Our vehicle dynamics group builds its own test equipment for driver-in-the-loop experiments. We need a six-leg driving simulator platform: a moving cabin with a racing cockpit and a picture that moves with the driver.

1. Two machines a year, made by our workshop and ordinary local suppliers.
2. Payload: 2,000 kg on the cabin floor, on top of the cabin itself.
3. Travel, one axis at a time: ±500 mm in surge and sway, ±450 mm in heave, and ±16° in roll, pitch and yaw.
4. With that payload: 1.4 m/s linear speed and 5 m/s² acceleration.
5. A single-seat cockpit with 25 N m of steering feedback. The pedals must adjust over at least 140 mm, and a belted driver must reach an emergency stop.
6. A picture spanning 180° around the driver and at least 800 mm high.
7. With the cabin at mid-height nothing may stand above 5.0 m, so that the hall crane can pass. Everything fixed to the floor must fit in an 8 m circle. Total mass at most 7.5 t.
8. It stands over our six-sided floor pit. Three sides are 850 mm long, 1,300 mm from the centre. The three between them are 1,827 mm long, 1,018 mm from the centre. The ramp enters through one short side. Pit and ramp need guard rails. We set anchors and floor ducts to your drawing.
9. Supply: 400 V three-phase, 130 kW, from our drive cabinet. The cabin must not drop when power fails, and a runaway must be stopped at the end of travel without power.
10. Routine greasing without dismantling a leg.
11. Bought parts and outside work: at most €900,000 per machine.

## Design

**What the travel and payload ask of a leg**

1. I allow 2,000 kg for the cabin, so 4,000 kg moves. The legs stand 51° above level. At rest each carries 4,000 × 9.81 / (6 × 0.779) = 8.4 kN.

2. The floor joints lie on a radius of 2,800 mm and the cabin joints on 2,100 mm, with 280 mm between the two of a pair. The leg is 3,650 mm long at mid-height. A 16° tilt lifts or drops a cabin joint by 2,105 × sin 16° = 580 mm. With the run changing by at most 82 mm, a leg shortens by no more than 489 mm or lengthens by 514 mm. The other axes ask less than 400 mm either way. I give it −560 and +740 mm, and the rest serves combined moves.

3. Leg speed is highest at the top of heave, where the leg stands steepest: 1.4 × 0.821 = 1.15 m/s.

**Keeping the driver low between the legs**

4. A cabin standing on top of its joint frame is easier to build. But it would raise deck and roof by 645 mm and put the roof at 5,008 mm, over the crane limit. I hang the cabin's lower half between the legs, and the roof stands at 4,363 mm. At 16° the driver's head also moves 645 × sin 16° = 178 mm less sideways.

5. The legs then pass close to the belly. A round deck through the same corners would come closer to them, so keel and deck are nearly triangular, with their corners toward the cabin joints.

**One straight drive in each leg**

6. Hydraulic cylinders would need a pump station and oil lines. A motor beside the leg would need a belt, which stretches and wears. I put a frameless motor in line with a 63 mm ball screw, at the floor end where its mass moves least.

7. The lead is 32 mm. At 2,440 rpm that gives 1.3 m/s. A 20 mm lead would need 3,450 rpm for the required 1.15 m/s, beyond this motor. At 90% efficiency 90 N m gives 2π × 90 × 0.9 / 0.032 = 15.9 kN, and the 190 N m peak over 33 kN.

8. Accelerating upward at 5 m/s² takes 12.7 kN for cabin and payload. The rod adds about 1.3 kN and the turning parts about 12 kN, since they act like some 3,000 kg along the leg (estimate). The sum is 26 kN.

9. With the leg parked, 1,460 mm of screw stands beyond the nut. Left free it would whirl near 1,300 rpm. A guide with its own bearing therefore steadies the tip inside the hollow rod. Two bronze bushes at the barrel's mouth and two guide rings on the nut's carrier take the side load.

10. A ball screw runs back under load. A spring-applied 235 N m brake holds it, against 8.4 kN × 0.032 / 2π = 43 N m at rest.

11. Water cools the motor, because its housing is closed. At 4 l/min, an estimated 1.3 kW warms the water by 5 K.

**Stopping a runaway without power**

12. At the motor's no-load speed of 1.55 m/s, about 5,000 kg acts along the leg (estimate): ½ × 5,000 × 1.55² = 6.0 kJ, plus 1.7 kJ from the weight. Four hydraulic buffers at each end absorb 4 × 2.1 = 8.4 kJ at 94 kN. They strike the ring that clamps the thrust bearing, or the guide on the screw's tip, so barrel and gland carry none of that thrust.

**Joints that turn without knocking**

13. Plain ball joints need running play, which is felt at every reversal. I use twelve universal joints on preloaded tapered rollers, and on needle bearings with only about 0.03 mm of play. Tilt plus leg swing asks at most about 27°, and the cabin pin has −36° to +41°. The Ø40 mm cross pin sees at most 94,000 / (2 × 1,173 mm²) = 40 MPa of shear. A crossed roller ring under each upper yoke lets the leg twist.

**A cabin the workshop can weld**

14. A composite shell would be lighter but needs moulds for two machines a year. The cost aim decides for aluminium 6061-T6 box tube and plate with 5052 sheet, TIG welded in a jig. Two plate girders 275 mm deep carry the cockpit.

15. Aluminium is a poor seat for joint loads. Each cabin node therefore bolts to a 25 mm steel sole with six M12 screws on heavy washers, and two dowels take the shear.

16. Three aluminium panels of 74°, painted matt white, form the screen, at 1,640 mm radius and 895 mm high. The driver's eyes are about 500 mm behind the cabin's centre, so a half circle would span only 2 × atan(1,640 / 500) = 146° for them. They need asin(500 / 1,640) = 18° more at each end. The screen reaches 21° further back there and spans 187° for them. One projector stands on the roof ring and two hang from a roof beam.

**How the pieces are made**

- Yokes: 24 a year, sand cast in ductile iron and then machined. They get 2° of draft, 8 mm root radii and 3 mm of stock. The floor blocks' outer cheeks are cast too.
- Barrels and rods: steel tube welded to turned ends. Barrels are honed through their flanges after welding. Rods are ground over the weld seam and chromed.
- Housings, gland and carrier: turned, then drilled on the mill or in a jig.
- Trunnions: 42CrMo4, turned, milled and ground. Cross pins: 16MnCr5, case hardened.
- Cabin beams of box tube: sawn, most of them with mitres. The roof ring is rolled. Webs, bulkheads and panels: laser cut. The tub is folded.
- Bought: motors, screws, bearings, brakes, encoders, buffers, seals, projectors, seat, pedals and steering unit.

**Cables and hoses**

- Power and signal cables and two water hoses loop from the floor to each motor housing.
- Two umbilicals climb one leg, clamped in three saddles so that the loops at floor and cabin keep their slack.

**Assembly and service**

1. Anchor surround, rails and floor plates, and bolt on the floor blocks.
2. Build each leg from its thrust housing: screw, motor, brake, encoder, lower yoke, carrier, rod, barrel, gland, cover, upper joint.
3. Pin the legs to the floor blocks and prop them. Close the cabin-side cheeks and soles round the upper joints.
4. Fit out the cabin, crane it on, bolt the nodes, and connect cables and hoses.
5. For greasing, park the leg. The nut and key nipples then lie behind plugged ports in the cover, and the gland's behind one in the cone.

**Check against the brief**

1. Two a year: met. No process needs more than two casting patterns, a spinning mandrel and jigs.
2. Payload 2,000 kg: the legs carry it at rest. The worst mix of stroke ends asks an estimated 17.9 kN against 15.9 kN rated, so the motor can give it only briefly, and the control must then set the brake. The brake holds it: 17,900 × 0.032 / 2π = 91 N m of its 235 N m. To be tested. That the cabin's frame carries the payload isn't shown: girders and welds must be worked out, at rest and in a buffer stop, with the softer aluminium beside the welds.
3. Travel: met by strokes and joint angles. The gap between cabin and legs is to be tested.
4. Speed: met, at least 1.58 m/s in heave and 1.86 m/s in surge and sway. Acceleration: the motors meet it in heave, 26 of 33 kN, but near full speed the supply doesn't yet (see 9), and whether the motors still give 26 kN there must be checked on their torque curve. Other directions to be tested.
5. Cockpit: met. Steering gives 25 N m, the pedals move 160 mm in steps, and the stop button is on the tub's left wall, less than 500 mm ahead of the backrest and so in a belted driver's reach.
6. Picture: height met, 895 mm. Angle missed: the screen is wide enough, 187° for the driver's eyes, but the projectors' lenses and places have to be worked out for it.
7. Height 4.36 m and circle 7.0 m: met. Mass is estimated at 6.4 t, to be weighed.
8. Pit: the plates fit its edge. Its rails: met. Three lines of rail close every side but the ramp's, and the top one is 1,112 mm high. With the buffers shut and the cabin level, the belly stands 1,405 mm high and clears the 1,135 mm posts by 270 mm. Tilted or shifted, it keeps an estimated 150 mm. The ramp's rails: missed. They fall from 952 mm to 496 mm and must stand 1,100 mm high throughout. But with the buffers shut a leg can come down to an estimated 1.1 m above the ramp, so how they clear it has to be worked out. Anchors and ducts: the holes in the plates fix their places, but your drawing of them is still to be made, and the loads on each floor plate's four M20 anchors to be calculated.
9. Supply: lifting steadily at full speed takes 6 × 8.4 × 1.3 / 0.9 = 73 kW. Acceleration peaks are to be tested, but reaching 1.4 m/s at 5 m/s² takes 6 × 26 × 1.4 × 0.779 = 170 kW before losses: missed on 130 kW alone. The drive cabinet needs a capacitor bank for such peaks, its size still to be worked out. Holding without power: met, 91 of 235 N m (see 2). Runaway: to be tested, with an estimated 7.7 kJ against 8.4 kJ.
10. Greasing: met, through the ports named above. The cross pins' nipples stand open on their heads.
11. Cost: not costed. Suppliers' prices have to be gathered and added up against the €900,000. Aluminium weldments, six like legs and twelve like joints serve it.

Weak spots I accept:
- With the buffers shut, cabin and legs come within an estimated 23 mm, and a floor yoke passes its cheek by about 7 mm. With a sharp edge on the inner cheek it would be 3 mm, and castings can vary by that much. So its bosses have an 8 mm chamfer, which leaves the 8 mm of wall round the bearings whole, and screw heads lie flush in the yoke there.
- Each sole is reamed with its own node, so soles do not interchange.
- The hoop behind the seat is a handhold, not crash protection.

The model below still lacks full-height rails along the ramp, projectors that fill the screen, and the capacitor bank. It can't be released before rails and projectors are put right, and frame, anchors and cost are worked out; the capacitor bank can follow, but before delivery.

design.py (build123d, millimetres) builds the pieces and their assembly, and ends with product, the parts list, where each made piece names the folder of its shop programs. Its other words: bodies: what moves as one, the first standing still; joins: how the copies of a body hold; joints: a tree, each at 0 in the pose drawn; loops: pins that close a linkage; couples: gears, screws, belts and cables; cables: drawn only; order: each copy with the way it comes from, and how far; show: about six seconds of the product at work; stands: false if it is held, hung or bolted down; mounted: what a wall, door or bench holds; yearly: how many are made in a year; spec: the ratings, loads, sizes and flows of such a product; drives: what moves each axis; tools: tool points with their payload; tolerances: datums, sizes and fits that matter, by piece. Part 1 of 5:

FILE: design.py
"""Six-leg driving simulator: three twin floor blocks, six ball screw legs and a low-slung lattice cabin."""

import math
from collections import defaultdict, namedtuple

from build123d import *


# ---------------------------------------------------------------- kinds of size


class Bolts(namedtuple("Bolts", "pcd count m start", defaults=(30,))):
    """A circle of screws; a dowel that clocks the flange stands on the same circle."""

    @property
    def spots(self):
        return [polar(self.pcd / 2, self.start + 360 * k / self.count) for k in range(self.count)]

    @property
    def dowel(self):
        return [polar(self.pcd / 2, self.start - 180 / self.count)]


Section = namedtuple("Section", "w h wall")  # box tube, w in the plane of its mitres; round tube has no h
Member = namedtuple("Member", "section plane length start end")  # a sawn length along its plane's x, with its mitres


def polar(radius, angle):
    return radius * math.cos(math.radians(angle)), radius * math.sin(math.radians(angle))


def corners(x, y, centre=(0, 0)):
    return [(centre[0] + i * x, centre[1] + j * y) for i, j in ((1, 1), (-1, 1), (-1, -1), (1, -1))]


def spun(point, angle):
    return Vector(point).rotate(Axis.Z, angle)


def flipped(point):
    return Vector(point.X, -point.Y, point.Z)


def level(point, z):
    return Vector(point.X, point.Y, z)


UP = Vector(0, 0, 1)
BASE = (Align.CENTER, Align.CENTER, Align.MIN)
HANG = (Align.CENTER, Align.CENTER, Align.MAX)

# ---------------------------------------------------------------- screws and fits

PITCH = {3: 0.5, 4: 0.7, 5: 0.8, 6: 1, 8: 1.25, 10: 1.5, 12: 1.75, 16: 2}
CLEAR = {3: 3.4, 4: 4.5, 5: 5.5, 6: 6.6, 8: 9, 10: 11, 12: 13.5, 16: 17.5, 20: 22}
HEAD = {3: 5.5, 4: 7, 5: 8.5, 6: 10, 8: 13, 10: 16, 12: 18, 16: 24}
SEAT = {8: 15, 10: 18, 16: 26}  # counterbores and spot faces
FINE = 1.5  # pitch of lock nuts, sockets and glands
POINT = 0.3  # a drill's point, in diameters
PLAY, WIDE_PLAY, TIGHT = 0.05, 0.15, 0.03  # small pilots, large spigots, bearing seats
LEAD_IN = 1  # chamfer of every pilot and bore
EDGE_BREAK, COVERED_D = 0.3, 25  # the chamfer on cut edges that a hand meets, and the largest hole that goes without
SEAL_RISE, SEAL_RAMP = 1.5, 4  # the lead-in of 20 degrees wherever a seal slides on
WELD_PLAY, WELD_NECK, WELD_STOCK = 0.4, 3.5, 0.4  # a tube in a flange's socket, the socket's wall, and what face and bore lose after welding
LOAD_WASHER = (30, 13, 6)  # DIN 7349, under M12 heads on aluminium: 110 MPa at full preload
NIPPLE_M, NIPPLE_PITCH, NIPPLE_SHANK, NIPPLE_THREAD, GREASE_D = 8, 1, 5.5, 8, 5  # grease nipple DIN 71412 A, and the drillings behind it
DOWEL_D, DOWEL_L, DOWEL_SLIP = 8, 16, 0.04
DOWEL_DEPTH = DOWEL_L / 2 + 1

# ---------------------------------------------------------------- the six legs' layout

BLOCK_AZIMUTHS, NODE_AZIMUTHS = (-90, 30, 150), (-30, 90, 210)
BLOCK_R, NODE_R, PAIR = 2800, 2100, 280  # joint circles, and the spacing within a pair
LEG_L = 3650
STROKE_IN, STROKE_OUT, LEAD = 560, 740, 32  # 1300 of stroke; screw 63 x 32
SPARE = 3.5 * LEAD  # travel beyond each end of the stroke, until the buffers are shut
PLATE_T, AXIS_H = 25, 115  # floor plate and node sole; a joint's centre above them
BLOCK_Z = PLATE_T + AXIS_H
LEG_RUN = (spun((NODE_R, -PAIR / 2, 0), 60) - Vector(BLOCK_R, PAIR / 2, 0)).length
NODE_Z = BLOCK_Z + math.sqrt(LEG_L**2 - LEG_RUN**2)

# ---------------------------------------------------------------- universal joints, twelve alike

HUB_D, HUB_L, HUB_FLAT = 110, 90, 40  # the trunnion's middle
INNER_AT, INNER_T, INNER_BOSS_R, INNER_RECESS, INNER_BEVEL = 127, 40, 48, 4, 8  # the slim inner cheek, which the yoke swings over
SEAL_W, SHIM_T = 8, 0.5  # shaft seal DIN 3760 60 x 80 x 8; the shim that sets the preload
INNER_TAPER_AT = INNER_AT + SEAL_W
ARM_D, ARM_TAPER, JOURNAL_D = 60, 25, 50
TAPER_D, TAPER_W, TAPER_AT = 80, 20, 172  # tapered roller bearing 32010
JOURNAL_L = TAPER_W + 1
PIN_D, PIN_HEAD_D, PIN_HEAD_T, PIN_ROOT, PIN_M, PIN_THREAD = 40, 56, 6, 0.8, 12, 24  # ground to h5
NEEDLE_D, NEEDLE_BORE, NEEDLE_W = 50, 40.03, 30  # needle bearing NK 40/30, F6 under the needles
JOURNAL_FIT, TAPER_SEAT, NEEDLE_SEAT, PIN_SEAT = JOURNAL_D + TIGHT, TAPER_D - TIGHT, NEEDLE_D - TIGHT, PIN_D - TIGHT
WASHER_D, WASHER_SEAT, WASHER_T, SIDE_PLAY = 68, 68.3, 4, 0.3  # the play at each washer lies across the leg, and leaves its length alone
FORK_IN, FORK_OUT = 43, 71  # machined pads of the yoke's ears
PIN_L = 2 * FORK_OUT + 0.2  # the keeper seats on the pin and leaves the fork unsqueezed
PIN_FEED = PIN_HEAD_T + FORK_OUT + GREASE_D  # the grease drilling, from the head to just past the middle
WASHER_AT = FORK_IN - SIDE_PLAY - WASHER_T
DISTANCE_BORE, DISTANCE_L = 44, 2 * (WASHER_AT - NEEDLE_W)  # the ring between the two needle bearings
EAR_IN, EAR_OUT, EAR_R, EAR_ROOT = 46, 68, 50, 60
YOKE_D, YOKE_BACK, YOKE_SEAT, YOKE_FACE = 200, 169, 177, 195  # flange; its back, screw seats and face from the pin. The heads lie flush and pass the inner cheek
YOKE_PILOT_D, YOKE_PILOT_H, YOKE_M, YOKE_THREAD, YOKE_PCD = 90, 5, 8, 20, 115  # to suit crossed roller ring RU148X
YOKE_LAND_D, YOKE_LAND_H, YOKE_SPOT_D = 133, 2, 18  # only the land bears, on the inner ring
YOKE_SPOTS = [polar(YOKE_PCD / 2, a) for a in (60, 90, 120, 240, 270, 300)]
YOKE_DOWEL = [polar(YOKE_PCD / 2, 0)]
DRAFT, STOCK, CAST_R = 2, 3, 8
CHEEK_AT, CHEEK_T, CHEEK_W, CHEEK_FOOT, CHEEK_BOSS_R, CHEEK_LIP = 152, 60, 520, 40, 65, 13
CHEEK_M, CHEEK_GRIP, CHEEK_BOLT_X = 16, 38, (-236, 0, 236)
CHEEK_DOWEL_D, CHEEK_DOWEL_L, CHEEK_DOWEL_X = 12, 30, (-180, 180)
CHEEK_DOWEL_FIT, CHEEK_DOWEL_DEPTH, CHEEK_SLOT_L = CHEEK_DOWEL_D + DOWEL_SLIP, CHEEK_DOWEL_L / 2 + 1, 14  # a hole places the foot, a slot lines it up
CHEEK_BORES = [(-PAIR / 2, 0), (PAIR / 2, 0)]
HOOD_WALL, HOOD_FOOT, HOOD_BOLT_AT = 43, 125, 100  # thicknesses from the inner face
HOOD_BROW, HOOD_BROW_T, HOOD_TOP, HOOD_TOP_T, HOOD_TOP_W = 85, 73, 240, 16, 400
HOOD_RIB_X, HOOD_RIB_T, HOOD_RIB_H, HOOD_RIB_LOW = 32, 16, 66, -48
CAP_D, CAP_T, CAP_BORE, CAP_RECESS, CAP_SINK = 126, 20, 68, 10, 9
CAP_SPIGOT = CHEEK_AT + CHEEK_T - TAPER_AT - TAPER_W - SHIM_T
CAP_BOLTS, CAP_THREAD = Bolts(102, 4, 8, 45), 17

# ---------------------------------------------------------------- a leg, from its floor joint up

MOTOR_D, MOTOR_L, MOTOR_BORE, SPIGOT = 280, 500, 230, 6
TAIL_T, TAIL_BORE = 25, 240  # the room for brake and encoder
MOTOR_Z = YOKE_FACE + TAIL_T
MOTOR_BOLTS, MOTOR_THREAD = Bolts(260, 6, 10), 24
WEB_AT, WEB_T, WEB_HOLE, WEB_RELIEF = 170, 30, 70, 224  # the housing's inner wall
WEB_WAY, WEB_WAY_D = (0, 111), 16  # for the brake's and the encoder's leads
STATOR_AT, STATOR_L, STATOR_BORE = 250, 220, 140  # frameless motor in a steel cooling sleeve
JACKET_ROOT, JACKET_W, JACKET_AT = 222, 26, (67, 98, 129, 160)  # the sleeve's four water grooves
LEAK_W, LEAK_AT = 7, (35, 195)  # at each end of the sleeve a drained groove lies between two O-rings, so the outer ring bears no pressure
ORING_BORE, ORING_CORD, ORING_GROOVE, ORING_AT = 224, 4, 5.5, [z + side for z in LEAK_AT for side in (-12, 12)]
STATOR_M, STATOR_THREAD, STATOR_SINK = 8, 12, 9  # two screws take the sleeve's torque
STATOR_SCREW_AT, STATOR_SCREW_WAYS = 11, (0, 180)  # below the lowest O-ring, so that none passes their holes
WATER_M, WATER_BORE, WATER_SPOT_D, WATER_AT = 14, 8, 25, [STATOR_AT + JACKET_AT[k] for k in (0, -1)]  # on the leg's inner side
# Each port and weep hole opens into a relief that is wider than a free O-ring, with a ramp at both sides; so does the bore's mouth
RELIEF_D, RELIEFS = MOTOR_BORE + 2 * SEAL_RISE, sorted([(z, WATER_M + 2) for z in WATER_AT] + [(STATOR_AT + z, LEAK_W) for z in LEAK_AT])
DRAIN_D, DRAIN_WAYS = 5, (-40, -140)  # the lowest line of a leg that leans to the left, and of one that leans to the right
DRAIN_AT = [WEB_AT + WEB_T + DRAIN_D, *[STATOR_AT + z for z in LEAK_AT]]  # from the room of the motor's leads, and from both leak grooves
TAIL_DRAINS = [polar(TAIL_BORE / 2 - 6, angle) for angle in DRAIN_WAYS]  # from the brake's room
ELBOW_H, ELBOW_REACH, HOSE_D, SPOT_DEPTH = 15, 32, 14, 2
HOSE_LOOP = 460  # each hose bows out so far from its floor elbow, which leaves it slack at the leg's widest swing
RELEASE_AT, RELEASE_SPOT_D, RELEASE_BAR = 140, 36, 10  # a plugged port for the brake's release bar and a feeler gauge
ROTOR_D, ROTOR_BORE, ROTOR_L = 138, 100, 180
ROTOR_HUB_AT, ROTOR_HUB_L, ROTOR_HUB_BORE, ROTOR_COLLAR_D, ROTOR_COLLAR = 260, 200, 43, 110, 10
HUB_KEY, BRAKE_KEY = (12, 8, 100), (10, 8, 36)  # DIN 6885: wide, high, long
KEY_SUNK = 0.6  # of a key's height, in the shaft
REAR_BORE, REAR_D, REAR_W, REAR_RACE, REAR_BALL, REAR_AT = 35, 80, 21, 66, 13.5, 177  # ball bearing 6307
REAR_SEAT, REAR_FLOAT, REAR_WASHER_D, REAR_WASHER_T = REAR_D + 0.02, 2, 45, 2.5  # it slides in a G6 seat, on a wave spring; its support washer
BRAKE_D, BRAKE_L, BRAKE_BORE, BRAKE_HUB_L, BRAKE_BOLTS = 217, 83, 35, 47, Bolts(196, 6, 8, 0)  # spring brake of size 18
ENCODER_D, ENCODER_L, ENCODER_BORE, ENCODER_BOLTS = 80, 45, 20, Bolts(96, 2, 4, 0)
THRUST_NUT, HUB_NUT, BRAKE_NUT, TIP_NUT = (50, 70, 25), (42, 62, 12), (30, 45, 9), (40, 55, 14)  # thread, across, high
# The nuts go on from the tail. The land before each thread is undercut to DIN 76: 47.7 and 39.7, for minor diameters of 48.38 and 40.38
UNDERCUT, RUN_OUT = 2.3, 3  # on the diameter; the length of a relief, and of spare thread beside a nut
THRUST_SPACER_L = 23  # it brings the thrust lock nut out of the housing, to the spanner
BOX_AT, BOX_FLAT, LEAD_HOLE = 220, 130, 36  # the terminal box's place on the housing
BOX_SEAT = Plane((0, BOX_FLAT, BOX_AT), x_dir=(-1, 0, 0), z_dir=(0, 1, 0))
FOOT_Z = MOTOR_Z + MOTOR_L
FLANGE_D, FOOT_T, FOOT_H, FOOT_BORE = 298, 35, 72, 92  # thrust housing
THRUST_BORE, THRUST_D, THRUST_W, THRUST_AT = 50, 110, 54, 15  # bearing ZKLN 50110
CLAMP_D, CLAMP_T, CLAMP_BOLTS, CLAMP_THREAD = 186, 14, Bolts(130, 4, 10, 45), 19  # the lower buffers strike this ring
CLAMP_GAP = 0.3  # under the clamp ring, so that its screws load the bearing
SINK = 11  # counterbore of an M10 head
COVER_D, COVER_T, COVER_Z, COVER_L, COVER_SEAM = 340, 2, 735, 1755, 0.3  # the seam in degrees
COVER_RING_T, COVER_WAY, COVER_WAY_D = 3, (0, 158.5), 12  # with a grommet for the switches' leads
COVER_RING_Z, STRAP_W, STRAP_T, STRAP_END = COVER_Z + 8, 30, 4, 10  # the strap over the cover's seam stops short of its end and of the band
BAND_Z, BAND_W, BAND_T, BAND_BORE = 2425, 80, 3, COVER_D + WIDE_PLAY  # the split collar that is pulled tight over the seam between cover and cone
STRAP_L = BAND_Z - COVER_Z - 2 * STRAP_END
BARREL_D, BARREL_BORE, BARREL_L = 256, 240.5, 1690
BARREL_TUBE, BARREL_WALL = Section(BARREL_D, None, 8), (BARREL_D - BARREL_BORE) / 2  # cylinder tube as drawn, and its wall once it is welded and honed
FLANGE_T, FLANGE_H, BARREL_BOLTS, BARREL_THREAD = 20, 35, Bolts(280, 6, 10, 0), 19
GLAND_BOLTS = BARREL_BOLTS._replace(start=30)
BARREL_DOWEL = [polar(BARREL_BOLTS.pcd / 2, 15)]
FLANGE_DOWELS = [(x, side * y) for x, y in BARREL_DOWEL for side in (1, -1)]
BARREL_Z = FOOT_Z + FOOT_T + FLANGE_H
GLAND_Z = BARREL_Z + BARREL_L + FLANGE_H
GLAND_SPIGOT, GLAND_T, GLAND_D, GLAND_H = 10, 25, 244, 115
BUSH_D, BUSH_L, BUSH_GAP, BUSH_PLAY = 215, 50, 10, 0.25  # two bushes with a grease chamber between them
BUSH_FEED = BUSH_L + BUSH_GAP / 2 - GLAND_SPIGOT
WIPER_D, WIPER_H = 212, 10
CONE_TOP_D, CONE_HOLE, CONE_SKIRT, CONE_R, CONE_BOLTS, CONE_THREAD = 252, 206, 20, 6, Bolts(228, 4, 5, 45), 12
CONE_H = GLAND_Z + GLAND_H + COVER_T - COVER_Z - COVER_L
# A runaway reaches the motor's no-load speed, 1.55 m/s. In the worst pose, with cabin and payload, 5000 kg act along the leg (3000 of them the turning
# parts) and bring 6.0 kJ, and the weight 1.7 kJ more on the way in. Four hydraulic buffers at each end take 8.4 kJ without the brake, at 94 kN:
# 1.6 g along the leg, 2.7 g with an empty cabin. They bear on the screw's own bearings, so barrel and gland carry none of it.
BUFFER_M, BUFFER_D, BUFFER_L, BUFFER_STROKE, PLUNGER_D, BUFFER_STUD, BUFFER_THREAD = 36, 40, 180, 100, 20, 35, 38
BUFFER_FLATS, BUFFER_HEXAGON = 30, 12
LOWER_BUFFERS, UPPER_BUFFERS = corners(21, 70.5), corners(68, 21)
CARRIER_Z = FOOT_Z + FOOT_H + CLAMP_GAP + CLAMP_T + SPARE + STROKE_IN
CARRIER_D, CARRIER_L, CARRIER_POCKET, CARRIER_SEAT = 238, 125, 188, 50
CARRIER_TOP, CARRIER_VENTS, CARRIER_VENT_D = CARRIER_L + SPIGOT, Bolts(156, 2, 0, 45), 10  # the rod breathes through the carrier
GUIDE_T, GUIDE_W, GUIDE_AT = 2.5, 25, (20, 85)
GUIDE_ROOT = BARREL_BORE - 2 * GUIDE_T
CARRIER_BOLTS, ROD_THREAD = Bolts(211, 8, 10, 22.5), 19
SCREW_D, NUT_D, NUT_L, NUT_FLANGE_D, NUT_FLATS, NUT_FLANGE_T, NUT_PCD, NUT_M = 63, 95, 200, 135, 100, 25, 115, 12  # flange DIN 69051 B
NUT_SPOTS, NUT_FEED = [polar(NUT_PCD / 2, side + a) for side in (0, 180) for a in (-45, -15, 15, 45)], [(NUT_PCD / 2, 0)]
CARRIER_FEED, NIPPLE_WELL_D, NIPPLE_WELL = 65, 16, 14  # the nut's nipple lies sunk between the guide rings, toward +x
GREASE_Z = CARRIER_Z - STROKE_IN + CARRIER_FEED  # where it stands when the leg is parked
SCREW_END = CARRIER_Z + STROKE_OUT + SPARE + CARRIER_TOP + BUFFER_L - BUFFER_STUD  # the tip guide's underside, which the upper buffers strike
TIP_BORE, TIP_D, TIP_W, TIP_AT, TIP_SHOULDER, TIP_HOLE = 40, 75, 34, 10, 53, 65  # bearing ZKLN 4075, 101 kN static
TIP_Z, TIP_GUIDE_L, TIP_BOLTS, TIP_THREAD, RETAINER_D, RETAINER_T = SCREW_END + TIP_AT, TIP_AT + TIP_W, Bolts(94, 4, 5, 45), 14, 130, 5
# The guide is free to turn, so its vents end at radius 59, inside the unbroken track that the plungers strike, from 61 to 81
TIP_VENTS, TIP_VENT_D = [polar(50, quarter + a) for quarter in range(0, 360, 90) for a in (-15, 15)], 18
KEY_W, KEY_T, KEY_L, KEY_M, KEY_SCREWS, KEY_PITCH, KEYWAY_R = 25, 12, 1660, 6, 5, 395, 106
KEY_WAY, KEY_NIPPLE_SHANK = -90, 18  # the key's nipple reaches through the barrel's wall
KEY_PLAY = 0.2
KEY_AT = math.sqrt((BARREL_BORE / 2) ** 2 - (KEY_W / 2) ** 2)
KEY_Z = BARREL_Z + 20 + KEY_L / 2
KEY_SPOTS = [KEY_PITCH * (k - (KEY_SCREWS - 1) / 2) for k in range(KEY_SCREWS)]
ROD_D, ROD_L = 200, 1715
ROD_TUBE = Section(201, None, 7)  # as drawn, before it is ground outside and honed inside
ROD_BORE = 187.5
TIP_TAPE_T, TIP_GUIDE_D = 1.5, ROD_BORE - 1
ROD_FOOT_D, ROD_FOOT_T, ROD_FOOT_H, ROD_NOTCH_W, ROD_NOTCH_R = 237, 30, 34, 32, 7
ROD_Z = CARRIER_Z + CARRIER_L + ROD_FOOT_H
PLUG_T, PLUG_SPIGOT, VENT_D, HEAD_BOLTS = 30, 10, 60, Bolts(110, 6, 12)
PLUG_ROOT, PLUG_BEVEL = 1, 50  # the seam's groove: the land that the tube stops on, and the bevel's angle
HEAD_D, HEAD_SKIRT, HEAD_WEB, HEAD_LIP = 225, 70, 25, 21
HEAD_Z = ROD_Z + ROD_L + PLUG_T - HEAD_SKIRT
SWIVEL_D, SWIVEL_RACE, SWIVEL_SHOULDER, SWIVEL_W, SWIVEL_SINK = 210, 148, 162, 25, 8.6  # crossed roller ring RU148X
SWIVEL_BOLTS, SWIVEL_THREAD, SWIVEL_INNER_BOLTS = Bolts(187, 12, 8), 18, Bolts(YOKE_PCD, 12, YOKE_M)
SWIVEL_Z = LEG_L - YOKE_FACE - SWIVEL_W
SWITCH_M, SWITCH_L, SWITCH_OVER, SWITCH_WAY = 12, 26, 8, -50  # limit switches, on the inner side and wholly beyond the stroke, which take the torque off
SWITCH_Z = (CARRIER_Z - STROKE_IN - SWITCH_OVER, CARRIER_Z + CARRIER_L + ROD_FOOT_T + STROKE_OUT + SWITCH_OVER)
BREATHER_D, BREATHER_Z, BREATHER_WAYS = 25, (875, 2420), (20, 110, 200)  # the carrier moves 59 l/s of air at full speed
LOUVRE_D, PORT_PLUG_D = 50, 25  # a filter plug over each switch lets air and a spanner in, a blind one over each nipple the grease gun
SEAM_WAY = 90
COVER_HOLES = [*[(SWITCH_WAY, z, LOUVRE_D) for z in SWITCH_Z], *[(angle, GREASE_Z, PORT_PLUG_D) for angle in (0, KEY_WAY)]]

# ---------------------------------------------------------------- terminal boxes

BOX_W, BOX_L, BOX_H, BOX_WALL, BOX_R, BOX_INNER_R = 180, 140, 85, 8, 12, 26
BOX_M, BOX_SPOTS, BOX_THREAD = 6, corners(35, 25), 14
GASKET_T, GASKET_SET = 2, 1.6  # as cut, and squeezed by a fifth
EARTH_M, EARTH_SPOT, LUG_T = 6, (62, 30), 1
LID_T, LID_M, LID_SPOTS, LID_THREAD, VENT_M = 5, 5, corners(80, 60), 13, 25
PORT_H = 45  # sockets and gland above the box's underside
POWER_X, POWER_M, POWER_PLUG = 40, 32, (40, 50, 70)  # size M40 plug: coupling thread, across, long
SIGNAL_X, SIGNAL_M, SIGNAL_PLUG = -30, 20, (23, 28, 60)  # size M23 plug
SOCKET_COLLAR, SOCKET_NOSE, GLAND_M, GLAND_WAY = 6, 16, 25, 16
BOARD_W, BOARD_L, BOARD_T, BOARD_X, SPACER_H = 50, 100, 1.6, -50, 10
BOARD_SPOTS, BOARD_PLUGS = corners(20, 45), {"drive": (5, -34), "brake": (12, 4), "inner": (-8, 32), "outer": (8, 32)}
SPACER_SPOTS = [(BOARD_X + x, y) for x, y in BOARD_SPOTS]
# The cabin's box hangs under the deck. Each lead leaves it by a gland of its own, which seals on the deck and grips the sheath
DECK_LEADS = {"mains": ((32, 0), 10), "steering": ((14, -38), 8), "pedals": ((-16, -38), 5), "stop": ((-32, 0), 5), "fibres": ((0, 32), 5)}  # place, diameter
DECK_GLANDS = {10: ("Mains gland", 20, 24), 8: ("Steering gland", 16, 20), 5: ("Signal gland", 12, 16)}  # for each diameter: its thread and flats
DECK_GLAND_H, DECK_GLAND_SHANK, DECK_GLAND_PLAY = 24, 15, 0.4
SEALING_WASHER = (11, 6.2, 1)  # under the heads of the box's screws, on the deck

# ---------------------------------------------------------------- the cabin; x points at a node, z from the upper joints

NODE_IN, NODE_OUT, NODE_W, NODE_T = 1880, 2395, 580, 20
NODE_M, NODE_SPOTS = 12, [(r, side * t) for r, t in ((-100, 262), (100, 262), (274, 190)) for side in (1, -1)]
NODE_DOWELS, NODE_NOTCH = [(0, 262), (0, -262)], 24  # two dowels take the shear; notches in the top plate let the driver through
NODE_TOP_IN, NODE_TOP_OUT, NODE_TOP_W, NODE_TOP_T, NODE_TOP_HOLE = 1825, 2380, 540, 12, 240
RIM, GIRDER, RING, FRAME, JOIST = Section(100, 120, 8), Section(80, 120, 8), Section(120, 80, 6), Section(80, 40, 5), Section(60, 80, 5)
WIDE, POST, DOOR, SLIM, ROOF, RAFTER = Section(120, 60, 5), Section(100, 60, 5), Section(60, 80, 5), Section(60, 60, 5), Section(60, 45, 4), Section(40, 40, 3)
TUBE_R = 3  # corners of box tube
RIM_LOW = AXIS_H + PLATE_T + NODE_T
RIM_TOP = RIM_LOW + RIM.h
DECK_TOP, KEEL_LOW, RING_LOW, ROOF_LOW, RING_R = -365, -640, 935, 1335, 1800
DECK_LOW, KEEL_TOP, RING_TOP = DECK_TOP - FRAME.h, KEEL_LOW + FRAME.h, RING_LOW + RING.h
RIM_A, RIM_B = Vector(1870, 330), spun((1745, -480), 60)  # corners of the rim: at a node, and between two
DECK_A = Vector(1460, 90)  # keel and deck are nearly triangles, so that they clear the legs at every mix of strokes
DECK_R, DECK_HALF = spun(DECK_A, -60).X, -spun(DECK_A, -60).Y
ROOF_A, ROOF_B = Vector(1570, 385), spun((1250, -450), 60)
GIRDER_Y, GIRDER_END = 190, 2310
OUTRIGGER_FOOT, OUTRIGGER_TOP, POST_TOP = Vector(2325, 225), Vector(1810, 45), Vector(1795, 170)
LATTICE_OUT, PEAK_FOOT, STEEP_FOOT, STEEP_TOP, SLANT_TOP, SLANT_FOOT = 12, 55, 190, 325, 465, 960  # along a side beam
PEAK_TOP = spun((RING_R, -50), 60)
GUSSET_T, GUSSET_H, GUSSET_R, RIM_CAP_T = 6, 230, 45, 6
DOOR_TOP, DOOR_FOOT = 55, spun((DECK_R + 20, -465), 60)
BEAM_T, BEAM_AT, BEAM_HEAD, BEAM_DEEP, BEAM_WEB, BEAM_BAYS = 15, 140, 35, 240, 34, 4  # perforated beams
KEEL_WEB_T, KEEL_BAR, KEEL_POST, KEEL_BAY, KEEL_BAYS, KEEL_END_W, WINDOW_R = 8, 26, 100, 290, 4, 110, 10
DOOR_WEB_T, DOOR_WEB_HOLES = 8, ((170, -270, 100), (320, -185, 80), (450, -105, 60), (560, -35, 40))
SKIN_T, DECK_T, DECK_INSET, DECK_CORNER = 3, 5, 14, 65
JOIST_X, CROSS_JOIST_Y, NOSE_BEAM_Y = 220, (-350, 120), 980  # no panel of the deck spans more than 440
JOIST_T, JOIST_CHORD, JOIST_POST, JOIST_BAYS = 15, 45, 90, 8  # two plate girders under the tub, as deep as the keel
KEEL_GLANDS = (35, -35)  # above the middle of an end web; the umbilicals are gripped there
SCREEN_R, SCREEN_LOW, SCREEN_ARC, SCREEN_GAP, RIB_T, GLUE_LINE = 1640, 120, 74, 0.1, 10, 0.1  # three arcs, since the driver sits behind the centre
HOOP_D, HOOP_WALL, HOOP_W, HOOP_H, HOOP_R = 35, 3, 480, 265, 90
SHELF_W, SHELF_L, SHELF_T, SHELF_Y, PROJECTOR_SPOTS = 540, 400, 8, -1660, corners(110, 70, (0, 70))
PROJECTOR_W, PROJECTOR_L, PROJECTOR_H = 300, 400, 225
BRIDGE, BRIDGE_Y, BRIDGE_X = Section(60, 100, 4), -700, 720  # the beam for two more projectors

TUB_W, TUB_T, TUB_BEND, TUB_REAR, TUB_DASH, TUB_NOSE = 660, 4, 8, -780, 320, 1000
TUB_SIDE = [(TUB_REAR, 610), (-450, 610), (-270, 520), (150, 520), (TUB_DASH, 440), (TUB_NOSE, 440)]
TUB_M, TUB_SPOTS = 10, [(x, y) for x in (-285, 285) for y in (-680, 30, 850)]
COWL_H, COWL_R, BULKHEAD_T, LEG_HOLE, LEG_SILL = 150, 90, 12, (480, 330), 40
ROLL_W, ROLL_H, ROLL_BAR, ACCESS_D, ACCESS_Z, ACCESS_COVER_D = 220, 275, 34, 190, 370, 240
ACCESS_BOLTS = Bolts((ACCESS_D + ACCESS_COVER_D) / 2, 4, 6, 45)
ACCESS_SLOT_W, ACCESS_SLOTS = 10, ((-60, 120), (0, 160), (60, 120))  # the cover's vents: height from its middle, length
MIRROR_X, MIRROR_Z, MIRROR_W, MIRROR_H = 440, 560, 150, 100
WHEEL_Z, WHEEL_BOLTS, STOP_AT, STOP_D = 480, Bolts(110, 4, 8, 45), (-160, 440), 22.5
SEAT_Y, PEDAL_Y, CABIN_BOX = -390, 380, (0, 1120)
PEDAL_STEPS = (-80, -40, 0, 40, 80)  # rows of holes put the pads 870 to 1030 from the backrest
UMBILICAL_D, SADDLE_Z, SADDLE_H = 14, (900, 1650, 2400), 30
SEAT_SPOTS, PEDAL_SPOTS, FIT_M = corners(150, 170), corners(130, 90), 8

# ---------------------------------------------------------------- floor plates, pit surround, fence and ramp rails
# The concrete foundation with its pit, ramp, cable ducts and anchors is the building's, and so is the drive cabinet.

FLOOR_W, FLOOR_IN, FLOOR_OUT, FLOOR_R, FLOOR_M = 950, 550, 420, 20, 20
FLOOR_SPOTS = corners(FLOOR_W / 2 - 70, (FLOOR_IN + FLOOR_OUT) / 2 - 70, (0, (FLOOR_OUT - FLOOR_IN) / 2))
FLOOR_WATER = [(side * 150, y) for side in (1, -1) for y in (-450, -500)]  # each leg's flow and return, over the duct
SURROUND_T, SURROUND_R, SURROUND_HALF, PIT_R, RAMP_HALF, SEAM, ANCHOR_M = 8, 2010, 770, 1300, 425, 2, 12
SURROUND_SIDE = spun((SURROUND_R, SURROUND_HALF), -60).X
SURROUND_SPOTS, FLOOR_BOX = [(1130, 120), (1920, 700), (1130, 950)], (1840, 100)  # anchors and connector boxes
INFILL_SPOTS = [(0, -330), (0, 330)]
FENCE_POST, FENCE_RAIL = Section(40, 40, 3), Section(33.7, None, 2.6)
FENCE_A = Vector(1350, 465)  # a corner post of the pit
RAMP_SPAN, RAIL_TOP, RAIL_MID, RAIL_DROP, MID_DROP, POST_OVER = 1005, 935, 380, 228, 115, 35  # the ramp's rails fall along it
PIT_RAILS = (380, 740, 1095)  # heights of the rails round the pit
SILL_ANCHOR = 55  # to each side of a post
SILL_W, SILL_END = 160, 90


# ---------------------------------------------------------------- features that many pieces share


def half_section(*points):
    """The sketch that a turned piece is revolved from: corners (diameter, z), or (diameter, z, chamfer)."""
    flat = [Vector(p[0] / 2, p[1]) for p in points]
    outline = []
    for k, point in enumerate(points):
        if len(point) == 2:
            outline.append(flat[k])
            continue
        for other in (flat[k - 1], flat[(k + 1) % len(flat)]):
            outline.append(flat[k] + (other - flat[k]).normalized() * point[2])
    with BuildSketch(Plane.XZ) as sketch:
        with BuildLine():
            Polyline(*outline, close=True)
        make_face()
    return sketch.sketch


def ring_section(outer, inner, high, edge=0.5):
    return half_section((inner, 0, edge), (outer, 0, edge), (outer, high, edge), (inner, high, edge))


def on(plane, spots):
    """Places on a plane whose normal points out of the metal."""
    return Locations(*[plane.location * Pos(x, y) for x, y in spots])


def above(z):
    return Plane.XY.offset(z)


def below(z, spots):
    """Places on an underside, at the same x and y as seen from above."""
    return Locations(*[Pos(x, y, z) * Rot(180, 0, 0) for x, y in spots])


def bore(d, depth):
    Cylinder(d / 2, depth, align=HANG, mode=Mode.SUBTRACT)


def lead_in(d):
    """The chamfer on a bore's mouth."""
    Cone(d / 2, d / 2 + LEAD_IN, LEAD_IN, align=HANG, mode=Mode.SUBTRACT)


def drilled(d, depth):
    """A blind hole that ends in the drill's point."""
    bore(d, depth)
    with Locations(Pos(0, 0, -depth)):
        Cone(0, d / 2, POINT * d, align=HANG, mode=Mode.SUBTRACT)


def tapped(m, depth, pitch=None):
    """A blind thread, drilled three pitches deeper; large ones with a flat drill."""
    pitch = pitch or PITCH[m]
    bore(m, depth)
    (bore if m > 20 else drilled)(round(m - pitch + 0.01, 1), depth + 3 * pitch)


def reamed(d, depth):
    """A blind dowel hole, drilled 0.2 under and 2 deeper."""
    bore(d, depth)
    drilled(round(d) - 0.2, depth + 2)


def sunk(m, depth, through):
    bore(SEAT[m], depth)
    bore(CLEAR[m], through)


def window(points, bar):
    """A rounded window between bars that lie on a triangle's sides."""
    with BuildSketch() as sketch:
        with BuildLine():
            Polyline(*points, close=True)
        make_face()
        offset(amount=-bar / 2, kind=Kind.INTERSECTION)
        fillet(sketch.vertices(), WINDOW_R)
    return sketch.sketch


def outline(points):
    with BuildSketch() as sketch:
        with BuildLine():
            Polyline(*points, close=True)
        make_face()
    face = sketch.sketch.face()
    return face if face.normal_at().Z > 0 else -face


def tube_sketch(section, plane):
    with BuildSketch(plane) as sketch:
        if section.h:
            RectangleRounded(section.w, section.h, TUBE_R)
            Rectangle(section.w - 2 * section.wall, section.h - 2 * section.wall, mode=Mode.SUBTRACT)
        else:
            Circle(section.w / 2)
            Circle(section.w / 2 - section.wall, mode=Mode.SUBTRACT)
    return sketch.sketch


def sawn(cut):
    """A length of tube along x, with its two mitres."""
    with BuildPart() as part:
        extrude(tube_sketch(cut.section, Plane.YZ.offset(-cut.section.w)), cut.length + 2 * cut.section.w, dir=(1, 0, 0))
        split(bisect_by=Plane((0, 0, 0), z_dir=(1, -math.tan(math.radians(cut.start)), 0)), keep=Keep.TOP)
        split(bisect_by=Plane((cut.length, 0, 0), z_dir=(1, -math.tan(math.radians(cut.end)), 0)), keep=Keep.BOTTOM)
    return part.part


def open_rims(face):
    """A plate's windows, then its outline; screw heads cover the smaller holes."""
    windows = [wire for wire in face.inner_wires() if wire.length > math.pi * COVERED_D]
    return [*sorted(windows, key=lambda wire: wire.bounding_box().center().X), face.outer_wire()]


def cut_edges(part):
    return [edge for face in part.faces().filter_by(Plane.XY) for wire in open_rims(face) for edge in wire.edges()]


def plate(face, thickness, broken=False):
    """A flat piece, half of its thickness to each side of its plane."""
    with BuildPart() as part:
        extrude(face, thickness / 2, both=True)
        if broken:
            chamfer(cut_edges(part), EDGE_BREAK)
    return part.part


# ---------------------------------------------------------------- pieces of the universal joints


def make_trunnion():
    """The joint's cross: two journals along z, the outer one toward +z, and the pin's bore along x."""
    inner, outer = ([(HUB_D, HUB_L / 2), (ARM_D, HUB_L / 2 + ARM_TAPER), (ARM_D, at, LEAD_IN), (JOURNAL_FIT, at), (JOURNAL_FIT, at + JOURNAL_L, LEAD_IN),
                     (0, at + JOURNAL_L)]
                    for at in (INNER_TAPER_AT, TAPER_AT))
    with BuildPart() as part:
        revolve(half_section(*[(p[0], -p[1], *p[2:]) for p in reversed(inner)], *outer), Axis.Z)
        for side in (Plane.YZ, Plane.YZ.reverse()):
            split(bisect_by=side.offset(HUB_FLAT), keep=Keep.BOTTOM)
            with on(side.offset(HUB_FLAT), [(0, 0)]):
                bore(WASHER_SEAT, HUB_FLAT - WASHER_AT)
            with on(side.offset(WASHER_AT), [(0, 0)]):
                lead_in(NEEDLE_SEAT)
        with on(Plane.YZ.offset(HUB_FLAT), [(0, 0)]):
            bore(NEEDLE_SEAT, 2 * HUB_FLAT)
    return part.part


def make_distance_ring():
    with BuildPart() as part:
        revolve(ring_section(NEEDLE_D - WIDE_PLAY, DISTANCE_BORE, DISTANCE_L), Axis.Z)
    return part.part


def make_cross_pin():
    """It is tight in both ears of the yoke, and feeds grease in between the two needle bearings."""
    with BuildPart() as part:
        revolve(half_section((0, -PIN_HEAD_T), (PIN_HEAD_D, -PIN_HEAD_T, LEAD_IN), (PIN_HEAD_D, 0), (PIN_D, 0, PIN_ROOT), (PIN_D, PIN_L, 1.5), (0, PIN_L)), Axis.Z)
        with on(above(PIN_L), [(0, 0)]):
            tapped(PIN_M, PIN_THREAD)
        with below(-PIN_HEAD_T, [(0, 0)]):
            bore(NIPPLE_M, NIPPLE_THREAD)
            drilled(NIPPLE_M - NIPPLE_PITCH, PIN_FEED)
        with Locations(radial(90, PIN_D / 2, FORK_OUT)):
            bore(GREASE_D, PIN_D / 2)
    return part.part


def make_keeper():
    with BuildPart() as part:
        revolve(ring_section(PIN_HEAD_D, CLEAR[PIN_M], PIN_HEAD_T), Axis.Z)
    return part.part


def yoke_casting():
    """The yoke as it leaves the sand, parted at y = 0: the pin lies along x, the leg along z."""
    top, rim = YOKE_FACE + YOKE_PILOT_H + STOCK, YOKE_D / 2 + 10
    back = YOKE_BACK - 4
    with BuildPart() as part:
        with BuildSketch(Plane.XZ) as front:
            with Locations((0, (back + top) / 2)):
                Rectangle(2 * rim, top - back)
            with Locations(*[(side * (EAR_IN + EAR_OUT) / 2, (back - EAR_ROOT) / 2) for side in (1, -1)]):
                Rectangle(EAR_OUT - EAR_IN, back + EAR_ROOT)
            fillet([v for v in front.vertices() if abs(v.Y - back) < 1 and abs(v.X) < rim - 1], CAST_R)
        extrude(amount=rim, both=True, taper=DRAFT)
        with BuildSketch(Plane.YZ) as side_view:
            lean = math.tan(math.radians(DRAFT)) * (rim - EAR_ROOT)
            half = [(EAR_R, -EAR_R), (EAR_R, EAR_R), (EAR_ROOT, YOKE_BACK + 1), (rim, YOKE_BACK + 1 + lean), (rim, top + 1)]
            add(outline(half + [(-y, z) for y, z in reversed(half)]))
            fillet([v for v in side_view.vertices() if abs(abs(v.X) - EAR_ROOT) < 1], CAST_R)
            with Locations((0, -EAR_R)):
                Rectangle(2 * rim, 2 * EAR_R, mode=Mode.SUBTRACT)
            Circle(EAR_R)
        extrude(amount=rim, both=True, mode=Mode.INTERSECT)
        Cylinder(YOKE_D / 2, 4 * top, mode=Mode.INTERSECT)
        with BuildPart(mode=Mode.PRIVATE) as pads:
            with BuildSketch(Plane.XZ):
                with Locations(*[(side * (FORK_IN + FORK_OUT) / 2, 0) for side in (1, -1)]):
                    Rectangle(FORK_OUT - FORK_IN + 2 * STOCK, 2 * EAR_R)
            extrude(amount=EAR_R, both=True, taper=DRAFT)
            run_out = 2 * STOCK  # each pad runs into its ear at 45 degrees
            half = [(FORK_IN - run_out, -run_out), (FORK_IN + run_out, run_out), (FORK_OUT - run_out, run_out), (FORK_OUT + run_out, -run_out)]
            edge = [(x, WASHER_D / 2 + r) for x, r in [(-x, r) for x, r in reversed(half)] + half]
            revolve(outline([(edge[0][0], 0), *edge, (edge[-1][0], 0)]), Axis.X, mode=Mode.INTERSECT)
        add(pads.part)
    return part.part


def make_yoke():
    with BuildPart() as part:
        add(yoke_casting())
        d, low, top = YOKE_PILOT_D - PLAY, YOKE_FACE - YOKE_LAND_H, YOKE_FACE + YOKE_PILOT_H
        split(bisect_by=above(low), keep=Keep.BOTTOM)
        revolve(half_section((0, low), (YOKE_LAND_D, low), (YOKE_LAND_D, YOKE_FACE), (d, YOKE_FACE), (d, top, LEAD_IN), (0, top)), Axis.Z)
        Box(2 * FORK_IN, 2 * EAR_R, 2 * EAR_R, mode=Mode.SUBTRACT)
        with Locations(*[(side * (FORK_OUT + EAR_R / 2), 0, 0) for side in (1, -1)]):
            Box(EAR_R, 2 * EAR_R, 2 * EAR_R, mode=Mode.SUBTRACT)
        for side in (Plane.YZ, Plane.YZ.reverse()):
            with on(side.offset(FORK_OUT), [(0, 0)]):
                bore(PIN_SEAT, FORK_OUT)
                lead_in(PIN_SEAT)
        with below(YOKE_SEAT - 20, YOKE_SPOTS):
            bore(YOKE_SPOT_D, 20)
            bore(CLEAR[YOKE_M], YOKE_D)
        with on(above(YOKE_FACE), YOKE_DOWEL):
            reamed(DOWEL_D, DOWEL_DEPTH)
    return part.part


def capped_seats():
    """An outer cheek's bearing seats and cap threads, along z."""
    with on(above(CHEEK_T), CHEEK_BORES):
        bore(TAPER_SEAT, CHEEK_T - CHEEK_LIP)
        bore(ARM_D + 1, CHEEK_T)
        lead_in(TAPER_SEAT)
        with Locations(*CAP_BOLTS.spots):
            tapped(CAP_BOLTS.m, CAP_THREAD)


def foot_holes(bolts_at, dowels_at):
    """Screws and dowels through a cheek's foot, which looks to -y."""
    with Locations(*[Pos(x, CHEEK_GRIP - AXIS_H + 10, bolts_at) * Rot(-90, 0, 0) for x in CHEEK_BOLT_X]):
        sunk(CHEEK_M, 10, 2 * CHEEK_FOOT)
    foot, (hole, slot) = Plane.XZ.offset(AXIS_H), [(x, dowels_at) for x in CHEEK_DOWEL_X]
    with on(foot, [hole]):
        reamed(CHEEK_DOWEL_FIT, CHEEK_DOWEL_DEPTH)
    with BuildSketch(foot, mode=Mode.PRIVATE) as oblong:
        with Locations(slot):
            SlotOverall(CHEEK_SLOT_L, CHEEK_DOWEL_FIT)
    extrude(oblong.sketch, -CHEEK_DOWEL_DEPTH, mode=Mode.SUBTRACT)


def cheek_outline(boss_r, stock=0):
    """Two pillow blocks on one foot."""
    with BuildSketch() as sketch:
        with Locations((0, -AXIS_H - stock)):
            Rectangle(CHEEK_W, CHEEK_FOOT + stock, align=(Align.CENTER, Align.MIN))
        with Locations(*CHEEK_BORES):
            Circle(boss_r)
            Rectangle(2 * boss_r, AXIS_H, align=(Align.CENTER, Align.MAX))
        fillet([v for v in sketch.vertices() if abs(v.Y - CHEEK_FOOT + AXIS_H) < 1], CAST_R)
    return sketch.sketch


def make_cheek():
    """The outer cheek of a cabin node."""
    with BuildPart() as part:
        extrude(cheek_outline(CHEEK_BOSS_R), CHEEK_T)
        capped_seats()
        foot_holes(CHEEK_T / 2, CHEEK_T / 2)
    return part.part


def make_inner_cheek():
    """Its seats are blind and take a bearing and a seal each. The bosses are chamfered where the yoke swings over them."""
    rim, top, cut = INNER_BOSS_R + 1, INNER_T + 1, INNER_BEVEL + 2
    with BuildPart() as part:
        extrude(cheek_outline(INNER_BOSS_R), INNER_T)
        with BuildPart(mode=Mode.PRIVATE) as bevel:
            revolve(half_section((2 * (rim - cut), top), (2 * rim, top), (2 * rim, top - cut)), Axis.Z, 180)
        with Locations(*CHEEK_BORES):
            add(bevel.part, mode=Mode.SUBTRACT)
        with below(0, CHEEK_BORES):
            bore(TAPER_SEAT, SEAL_W + TAPER_W)
            bore(CAP_BORE, SEAL_W + TAPER_W + INNER_RECESS)
            lead_in(TAPER_SEAT)
        foot_holes(INNER_T / 2, INNER_T / 2)
    return part.part


def footed(half, top):
    """Half of a boss or rib on the hooded cheek's wall, with its draft and root fillet."""
    root, r = half + (top - HOOD_WALL) * math.tan(math.radians(DRAFT)), CAST_R / 2
    with BuildSketch(Plane.XZ) as sketch:
        add(outline([(0, HOOD_WALL - r), (root + r + 1, HOOD_WALL - r), (root + r + 1, HOOD_WALL), (root, HOOD_WALL), (half, top), (0, top)]))
        fillet(sketch.vertices().sort_by_distance((root, HOOD_WALL))[0], r)
    return sketch.sketch


def hood_casting():
    """The outer cheek of a floor block as cast, parted at its inner face: a foot, two bosses, two ribs and a sloping hood."""
    low, slope = -AXIS_H - STOCK - 2, math.tan(math.radians(DRAFT))
    shelf, brow = CHEEK_FOOT - AXIS_H, HOOD_BROW + 15
    with BuildPart() as part:
        with BuildSketch() as front:
            half = [(CHEEK_W / 2, low), (CHEEK_W / 2, brow), (HOOD_TOP_W / 2, HOOD_TOP)]
            add(outline(half + [(-x, y) for x, y in reversed(half)]))
            fillet(front.vertices().filter_by(lambda v: v.Y > 0), 5 * CAST_R)
        extrude(amount=HOOD_FOOT, taper=0.75 * DRAFT)
        with BuildSketch(Plane.YZ) as side_view:
            add(outline([(low - 1, 0), (low - 1, HOOD_FOOT), (shelf, HOOD_FOOT), (shelf + slope * (HOOD_FOOT - HOOD_WALL), HOOD_WALL),
                         (HOOD_BROW - slope * (HOOD_BROW_T - HOOD_WALL), HOOD_WALL), (HOOD_BROW, HOOD_BROW_T), (brow, HOOD_BROW_T), (HOOD_TOP + 1, HOOD_TOP_T),
                         (HOOD_TOP + 1, 0)]))
            fillet(side_view.vertices().filter_by(lambda v: low < v.X < HOOD_TOP and v.Y > 1), CAST_R)
        extrude(amount=CHEEK_W, both=True, mode=Mode.INTERSECT)
        with BuildPart(mode=Mode.PRIVATE) as boss:
            revolve(footed(CHEEK_BOSS_R + 1, CHEEK_T + STOCK), Axis.Z)
        with Locations(*CHEEK_BORES):
            add(boss.part)
        with BuildPart(mode=Mode.PRIVATE) as rib:
            extrude(footed(HOOD_RIB_T / 2, HOOD_RIB_H), brow - HOOD_RIB_LOW - 5, dir=(0, 1, 0))
            mirror(about=Plane.YZ)
            revolve(footed(HOOD_RIB_T / 2, HOOD_RIB_H), Axis.Z, -180)
        with Locations(*[(side * HOOD_RIB_X, HOOD_RIB_LOW) for side in (1, -1)]):
            add(rib.part)
    return part.part


def make_hooded_cheek():
    with BuildPart() as part:
        add(hood_casting())
        split(bisect_by=Plane.XZ.offset(AXIS_H), keep=Keep.BOTTOM)
        with on(above(CHEEK_T + STOCK), CHEEK_BORES):
            bore(2 * CHEEK_BOSS_R + 5, STOCK)
        capped_seats()
        foot_holes(HOOD_BOLT_AT, CHEEK_T / 2)
    return part.part


def make_bearing_cap():
    d = TAPER_D - WIDE_PLAY
    with BuildPart() as part:
        revolve(half_section((0, CAP_RECESS - CAP_SPIGOT), (CAP_BORE, CAP_RECESS - CAP_SPIGOT), (CAP_BORE, -CAP_SPIGOT), (d, -CAP_SPIGOT, LEAD_IN), (d, 0),
                             (CAP_D, 0, 0.5), (CAP_D, CAP_T, 2), (0, CAP_T)), Axis.Z)
        with on(above(CAP_T), CAP_BOLTS.spots):
            sunk(CAP_BOLTS.m, CAP_SINK, CAP_T)
    return part.part


def block_holes(outer_bolts_at):
    """Threads and dowel holes under a pair of cheeks; y points outward."""
    inner, outer = -INNER_AT - INNER_T / 2, CHEEK_AT + CHEEK_T / 2
    return [(x, y) for y in (inner, CHEEK_AT + outer_bolts_at) for x in CHEEK_BOLT_X], [(x, y) for y in (inner, outer) for x in CHEEK_DOWEL_X]


def make_floor_plate():
    threads, dowels = block_holes(HOOD_BOLT_AT)
    with BuildPart() as part:
        with BuildSketch():
            with Locations((0, (FLOOR_OUT - FLOOR_IN) / 2)):
                RectangleRounded(FLOOR_W, FLOOR_IN + FLOOR_OUT, FLOOR_R)
        extrude(amount=PLATE_T)
        chamfer(cut_edges(part), EDGE_BREAK)
        for spots, d in ((FLOOR_SPOTS, CLEAR[FLOOR_M]), (FLOOR_WATER, WATER_M), (threads, CHEEK_M), (dowels, CHEEK_DOWEL_D)):
            with on(above(PLATE_T), spots):
                bore(d, PLATE_T)
    return part.part


def on_sole(spots):
    """A node plate's places (outward, across) as the sole under it has them."""
    return [(t, r) for r, t in spots]


def make_node_sole():
    threads, dowels = block_holes(CHEEK_T / 2)
    with BuildPart() as part:
        with BuildSketch():
            with Locations((0, (NODE_IN + NODE_OUT) / 2 - NODE_R)):
                RectangleRounded(NODE_W, NODE_OUT - NODE_IN, FLOOR_R)
        extrude(amount=PLATE_T)
        for spots, d in ((on_sole(NODE_SPOTS), NODE_M), (threads, CHEEK_M), (dowels + on_sole(NODE_DOWELS), CHEEK_DOWEL_D)):
            with on(above(PLATE_T), spots):
                bore(d, PLATE_T)
    return part.part

# ---------------------------------------------------------------- pieces of a leg: z along it, y outward


def make_tail_cover():
    top, d = TAIL_T + SPIGOT, TAIL_BORE - WIDE_PLAY
    with BuildPart() as part:
        revolve(half_section((0, YOKE_PILOT_H + 1), (YOKE_PILOT_D, YOKE_PILOT_H + 1), (YOKE_PILOT_D, 0, LEAD_IN), (MOTOR_D, 0, LEAD_IN),
                             (MOTOR_D, TAIL_T, LEAD_IN),
                             (d, TAIL_T), (d, top, LEAD_IN), (0, top)), Axis.Z)
        with below(0, YOKE_SPOTS):
            tapped(YOKE_M, YOKE_THREAD)
        for spots, hole in ((MOTOR_BOLTS.spots, CLEAR[MOTOR_BOLTS.m]), (TAIL_DRAINS, DRAIN_D)):
            with below(0, spots):
                bore(hole, top)
        with below(0, YOKE_DOWEL):
            reamed(DOWEL_D + DOWEL_SLIP, DOWEL_DEPTH)
        with below(0, MOTOR_BOLTS.dowel):
            bore(DOWEL_D + DOWEL_SLIP, top)
    return part.part


def relief(z, width):
    """The corners (diameter, z) of a relief in the stator's bore, from the mouth inward."""
    top, low = z + width / 2, z - width / 2
    return [(MOTOR_BORE, top + SEAL_RAMP), (RELIEF_D, top), (RELIEF_D, low), (MOTOR_BORE, low - SEAL_RAMP)]


def turned_motor_housing(reliefs=()):
    web_top, floor, mouth = WEB_AT + WEB_T, REAR_AT - REAR_FLOAT, STATOR_AT + STATOR_L
    with BuildPart() as part:
        revolve(half_section((TAIL_BORE, 0, LEAD_IN), (MOTOR_D, 0, LEAD_IN), (MOTOR_D, MOTOR_L, LEAD_IN), (RELIEF_D, MOTOR_L, LEAD_IN),
                             (RELIEF_D, mouth + SEAL_RAMP), (MOTOR_BORE, mouth), *[corner for place in reversed(reliefs) for corner in relief(*place)],
                             (MOTOR_BORE, STATOR_AT), (WEB_RELIEF, STATOR_AT), (WEB_RELIEF, web_top), (REAR_SEAT, web_top, LEAD_IN), (REAR_SEAT, floor),
                             (WEB_HOLE, floor), (WEB_HOLE, WEB_AT), (TAIL_BORE, WEB_AT)), Axis.Z)
    return part.part


def make_motor_housing():
    """Its bore is the outer wall of the stator's water jacket. What passes an inner O-ring drips out of a weep hole, in plain view."""
    with BuildPart() as part:
        add(turned_motor_housing(RELIEFS))
        for ends in (lambda spots: below(0, spots), lambda spots: on(above(MOTOR_L), spots)):
            with ends(MOTOR_BOLTS.spots):
                tapped(MOTOR_BOLTS.m, MOTOR_THREAD)
            with ends(MOTOR_BOLTS.dowel):
                reamed(DOWEL_D, DOWEL_DEPTH)
        with below(WEB_AT, BRAKE_BOLTS.spots):
            bore(BRAKE_BOLTS.m, WEB_T)
        with below(WEB_AT, [WEB_WAY]):
            bore(WEB_WAY_D, BOX_AT - WEB_AT)
        with Locations(BOX_SEAT.location):
            Box(MOTOR_D, BOX_L + 2, MOTOR_D, align=BASE, mode=Mode.SUBTRACT)
            bore(LEAD_HOLE, BOX_FLAT - MOTOR_BORE / 2 + 7)
        with on(BOX_SEAT, BOX_SPOTS):
            tapped(BOX_M, BOX_THREAD)
        inner_side = Plane.XZ.offset(MOTOR_D / 2)
        for heights, m, spot, inside in ((WATER_AT, WATER_M, WATER_SPOT_D, MOTOR_BORE), ([RELEASE_AT], GLAND_M, RELEASE_SPOT_D, TAIL_BORE)):
            with on(inner_side, [(0, z) for z in heights]):
                bore(spot, SPOT_DEPTH)
                bore(m, (MOTOR_D - inside) / 2 + 2)
        with Locations(*[radial(angle, MOTOR_D / 2, STATOR_AT + STATOR_SCREW_AT) for angle in STATOR_SCREW_WAYS]):
            sunk(STATOR_M, STATOR_SINK, (MOTOR_D - MOTOR_BORE) / 2 + 2)
        with Locations(*[radial(angle, MOTOR_D / 2, z) for angle in DRAIN_WAYS for z in DRAIN_AT]):
            bore(DRAIN_D, (MOTOR_D - WEB_RELIEF) / 2 + 2)
    return part.part


def keyway_top(key, shaft_d):
    return round(shaft_d / 2 + key[1] * (1 - KEY_SUNK) + 0.2, 1)


def keyway(key, shaft_d, length):
    """A hub's keyway, toward +x."""
    Box(keyway_top(key, shaft_d), key[0], length, align=(Align.MIN, Align.CENTER, Align.MIN), mode=Mode.SUBTRACT)


def make_rotor_hub():
    d, shoulder, hole = ROTOR_BORE - PLAY, ROTOR_HUB_L - ROTOR_COLLAR, ROTOR_HUB_BORE
    with BuildPart() as part:
        revolve(half_section((hole, 0, 0.5), (d, 0, LEAD_IN), (d, shoulder), (ROTOR_COLLAR_D, shoulder), (ROTOR_COLLAR_D, ROTOR_HUB_L, LEAD_IN),
                             (hole, ROTOR_HUB_L, 0.5)), Axis.Z)
        keyway(HUB_KEY, hole, ROTOR_HUB_L)
    return part.part


def make_thrust_housing():
    low, high = RELIEF_D - WIDE_PLAY, BARREL_BORE - WIDE_PLAY
    with BuildPart() as part:
        revolve(half_section((FOOT_BORE, -SPIGOT, LEAD_IN), (low, -SPIGOT, LEAD_IN), (low, 0), (FLANGE_D, 0, LEAD_IN), (FLANGE_D, FOOT_T, LEAD_IN),
                             (high, FOOT_T),
                             (high, FOOT_H, LEAD_IN), (THRUST_D, FOOT_H, LEAD_IN), (THRUST_D, THRUST_AT), (FOOT_BORE, THRUST_AT)), Axis.Z)
        with on(above(FOOT_T), MOTOR_BOLTS.spots):
            sunk(MOTOR_BOLTS.m, SINK, FOOT_T)
        with on(above(FOOT_T), BARREL_BOLTS.spots):
            tapped(BARREL_BOLTS.m, BARREL_THREAD)
        with on(above(FOOT_T), BARREL_DOWEL):
            reamed(DOWEL_D, DOWEL_DEPTH)
        with on(above(FOOT_H), CLAMP_BOLTS.spots):
            tapped(CLAMP_BOLTS.m, CLAMP_THREAD)
        with below(0, MOTOR_BOLTS.dowel):
            reamed(DOWEL_D + DOWEL_SLIP, DOWEL_DEPTH)
    return part.part


def make_clamp_ring():
    nose, d = FOOT_H + CLAMP_GAP - THRUST_AT - THRUST_W, THRUST_D - 0.2
    with BuildPart() as part:
        revolve(half_section((FOOT_BORE, -nose, 0.5), (d, -nose, 0.5), (d, 0), (CLAMP_D, 0, 0.5), (CLAMP_D, CLAMP_T, LEAD_IN), (FOOT_BORE, CLAMP_T, LEAD_IN)),
                Axis.Z)
        with on(above(CLAMP_T), CLAMP_BOLTS.spots):
            bore(CLEAR[CLAMP_BOLTS.m], CLAMP_T)
    return part.part


def make_thrust_spacer():
    with BuildPart() as part:
        revolve(ring_section(THRUST_NUT[1], THRUST_BORE + WIDE_PLAY, THRUST_SPACER_L), Axis.Z)
    return part.part


def make_cover_ring():
    """It is welded into the cover's lower end and steadies it on the thrust housing's rim."""
    with BuildSketch() as face:
        Circle(COVER_D / 2 - COVER_T - WELD_PLAY / 2)
        Circle(FLANGE_D / 2 + WELD_PLAY, mode=Mode.SUBTRACT)
        with Locations(COVER_WAY):
            Circle(COVER_WAY_D / 2, mode=Mode.SUBTRACT)
    return plate(face.sketch, COVER_RING_T)


def make_seam_strap():
    with BuildPart() as part:
        Box(STRAP_W, STRAP_T, STRAP_L, align=BASE)
    return part.part


def make_cover_band():
    outer = BAND_BORE + 2 * BAND_T
    with BuildPart() as part:
        revolve(half_section((BAND_BORE, 0), (outer, 0), (outer, BAND_W), (BAND_BORE, BAND_W)), Axis.Z, 360 - COVER_SEAM)
    return part.part


def socket_flange(hole, tube, d, thick, high, stock):
    """A flange whose neck has a socket that centres a tube for welding; stock is what face and bore have on them until then."""
    raw, neck, socket, top = hole - 2 * stock, tube + 2 * WELD_NECK, tube + WELD_PLAY, high + SPIGOT
    with BuildPart() as part:
        revolve(half_section((raw, -stock, LEAD_IN + 2 * stock), (d, -stock, LEAD_IN + stock), (d, thick, LEAD_IN), (neck, thick), (neck, top),
                             (socket, top, 0.5), (socket, high), (raw, high)), Axis.Z)
    return part.part


def turned_barrel_flange(stock=0):
    return socket_flange(BARREL_BORE, BARREL_D, FLANGE_D, FLANGE_T, FLANGE_H, stock)


def make_barrel_flange():
    """The one at the top is turned over about x, so it has the dowel hole at both sides. The gland's screws go into its threads,
    and its plain holes let a long driver down to the screws of the one at the foot."""
    with BuildPart() as part:
        add(turned_barrel_flange())
        for spots, d in ((BARREL_BOLTS.spots, CLEAR[BARREL_BOLTS.m]), (GLAND_BOLTS.spots, GLAND_BOLTS.m), (FLANGE_DOWELS, DOWEL_D + DOWEL_SLIP)):
            with below(0, spots):
                bore(d, FLANGE_T)
    return part.part


def radial(angle, radius, z):
    """A place on a cylinder, its z pointing outward."""
    return Rot(0, 0, angle) * Pos(radius, 0, z) * Rot(0, 90, 0)


def make_barrel():
    with BuildPart() as part:
        extrude(tube_sketch(Section(BARREL_D, None, BARREL_WALL), Plane.XY), BARREL_L)
        breathers = [(angle, BREATHER_Z, BREATHER_D) for angle in BREATHER_WAYS]
        greasers = [(0, [GREASE_Z], NIPPLE_WELL_D), (KEY_WAY, [GREASE_Z], CLEAR[NIPPLE_M])]
        for angle, heights, d in ((KEY_WAY, [KEY_Z + z for z in KEY_SPOTS], CLEAR[KEY_M]), (SWITCH_WAY, SWITCH_Z, SWITCH_M), *breathers, *greasers):
            with Locations(*[radial(angle, BARREL_D / 2, z - BARREL_Z) for z in heights]):
                bore(d, 2 * BARREL_WALL)
    return part.part
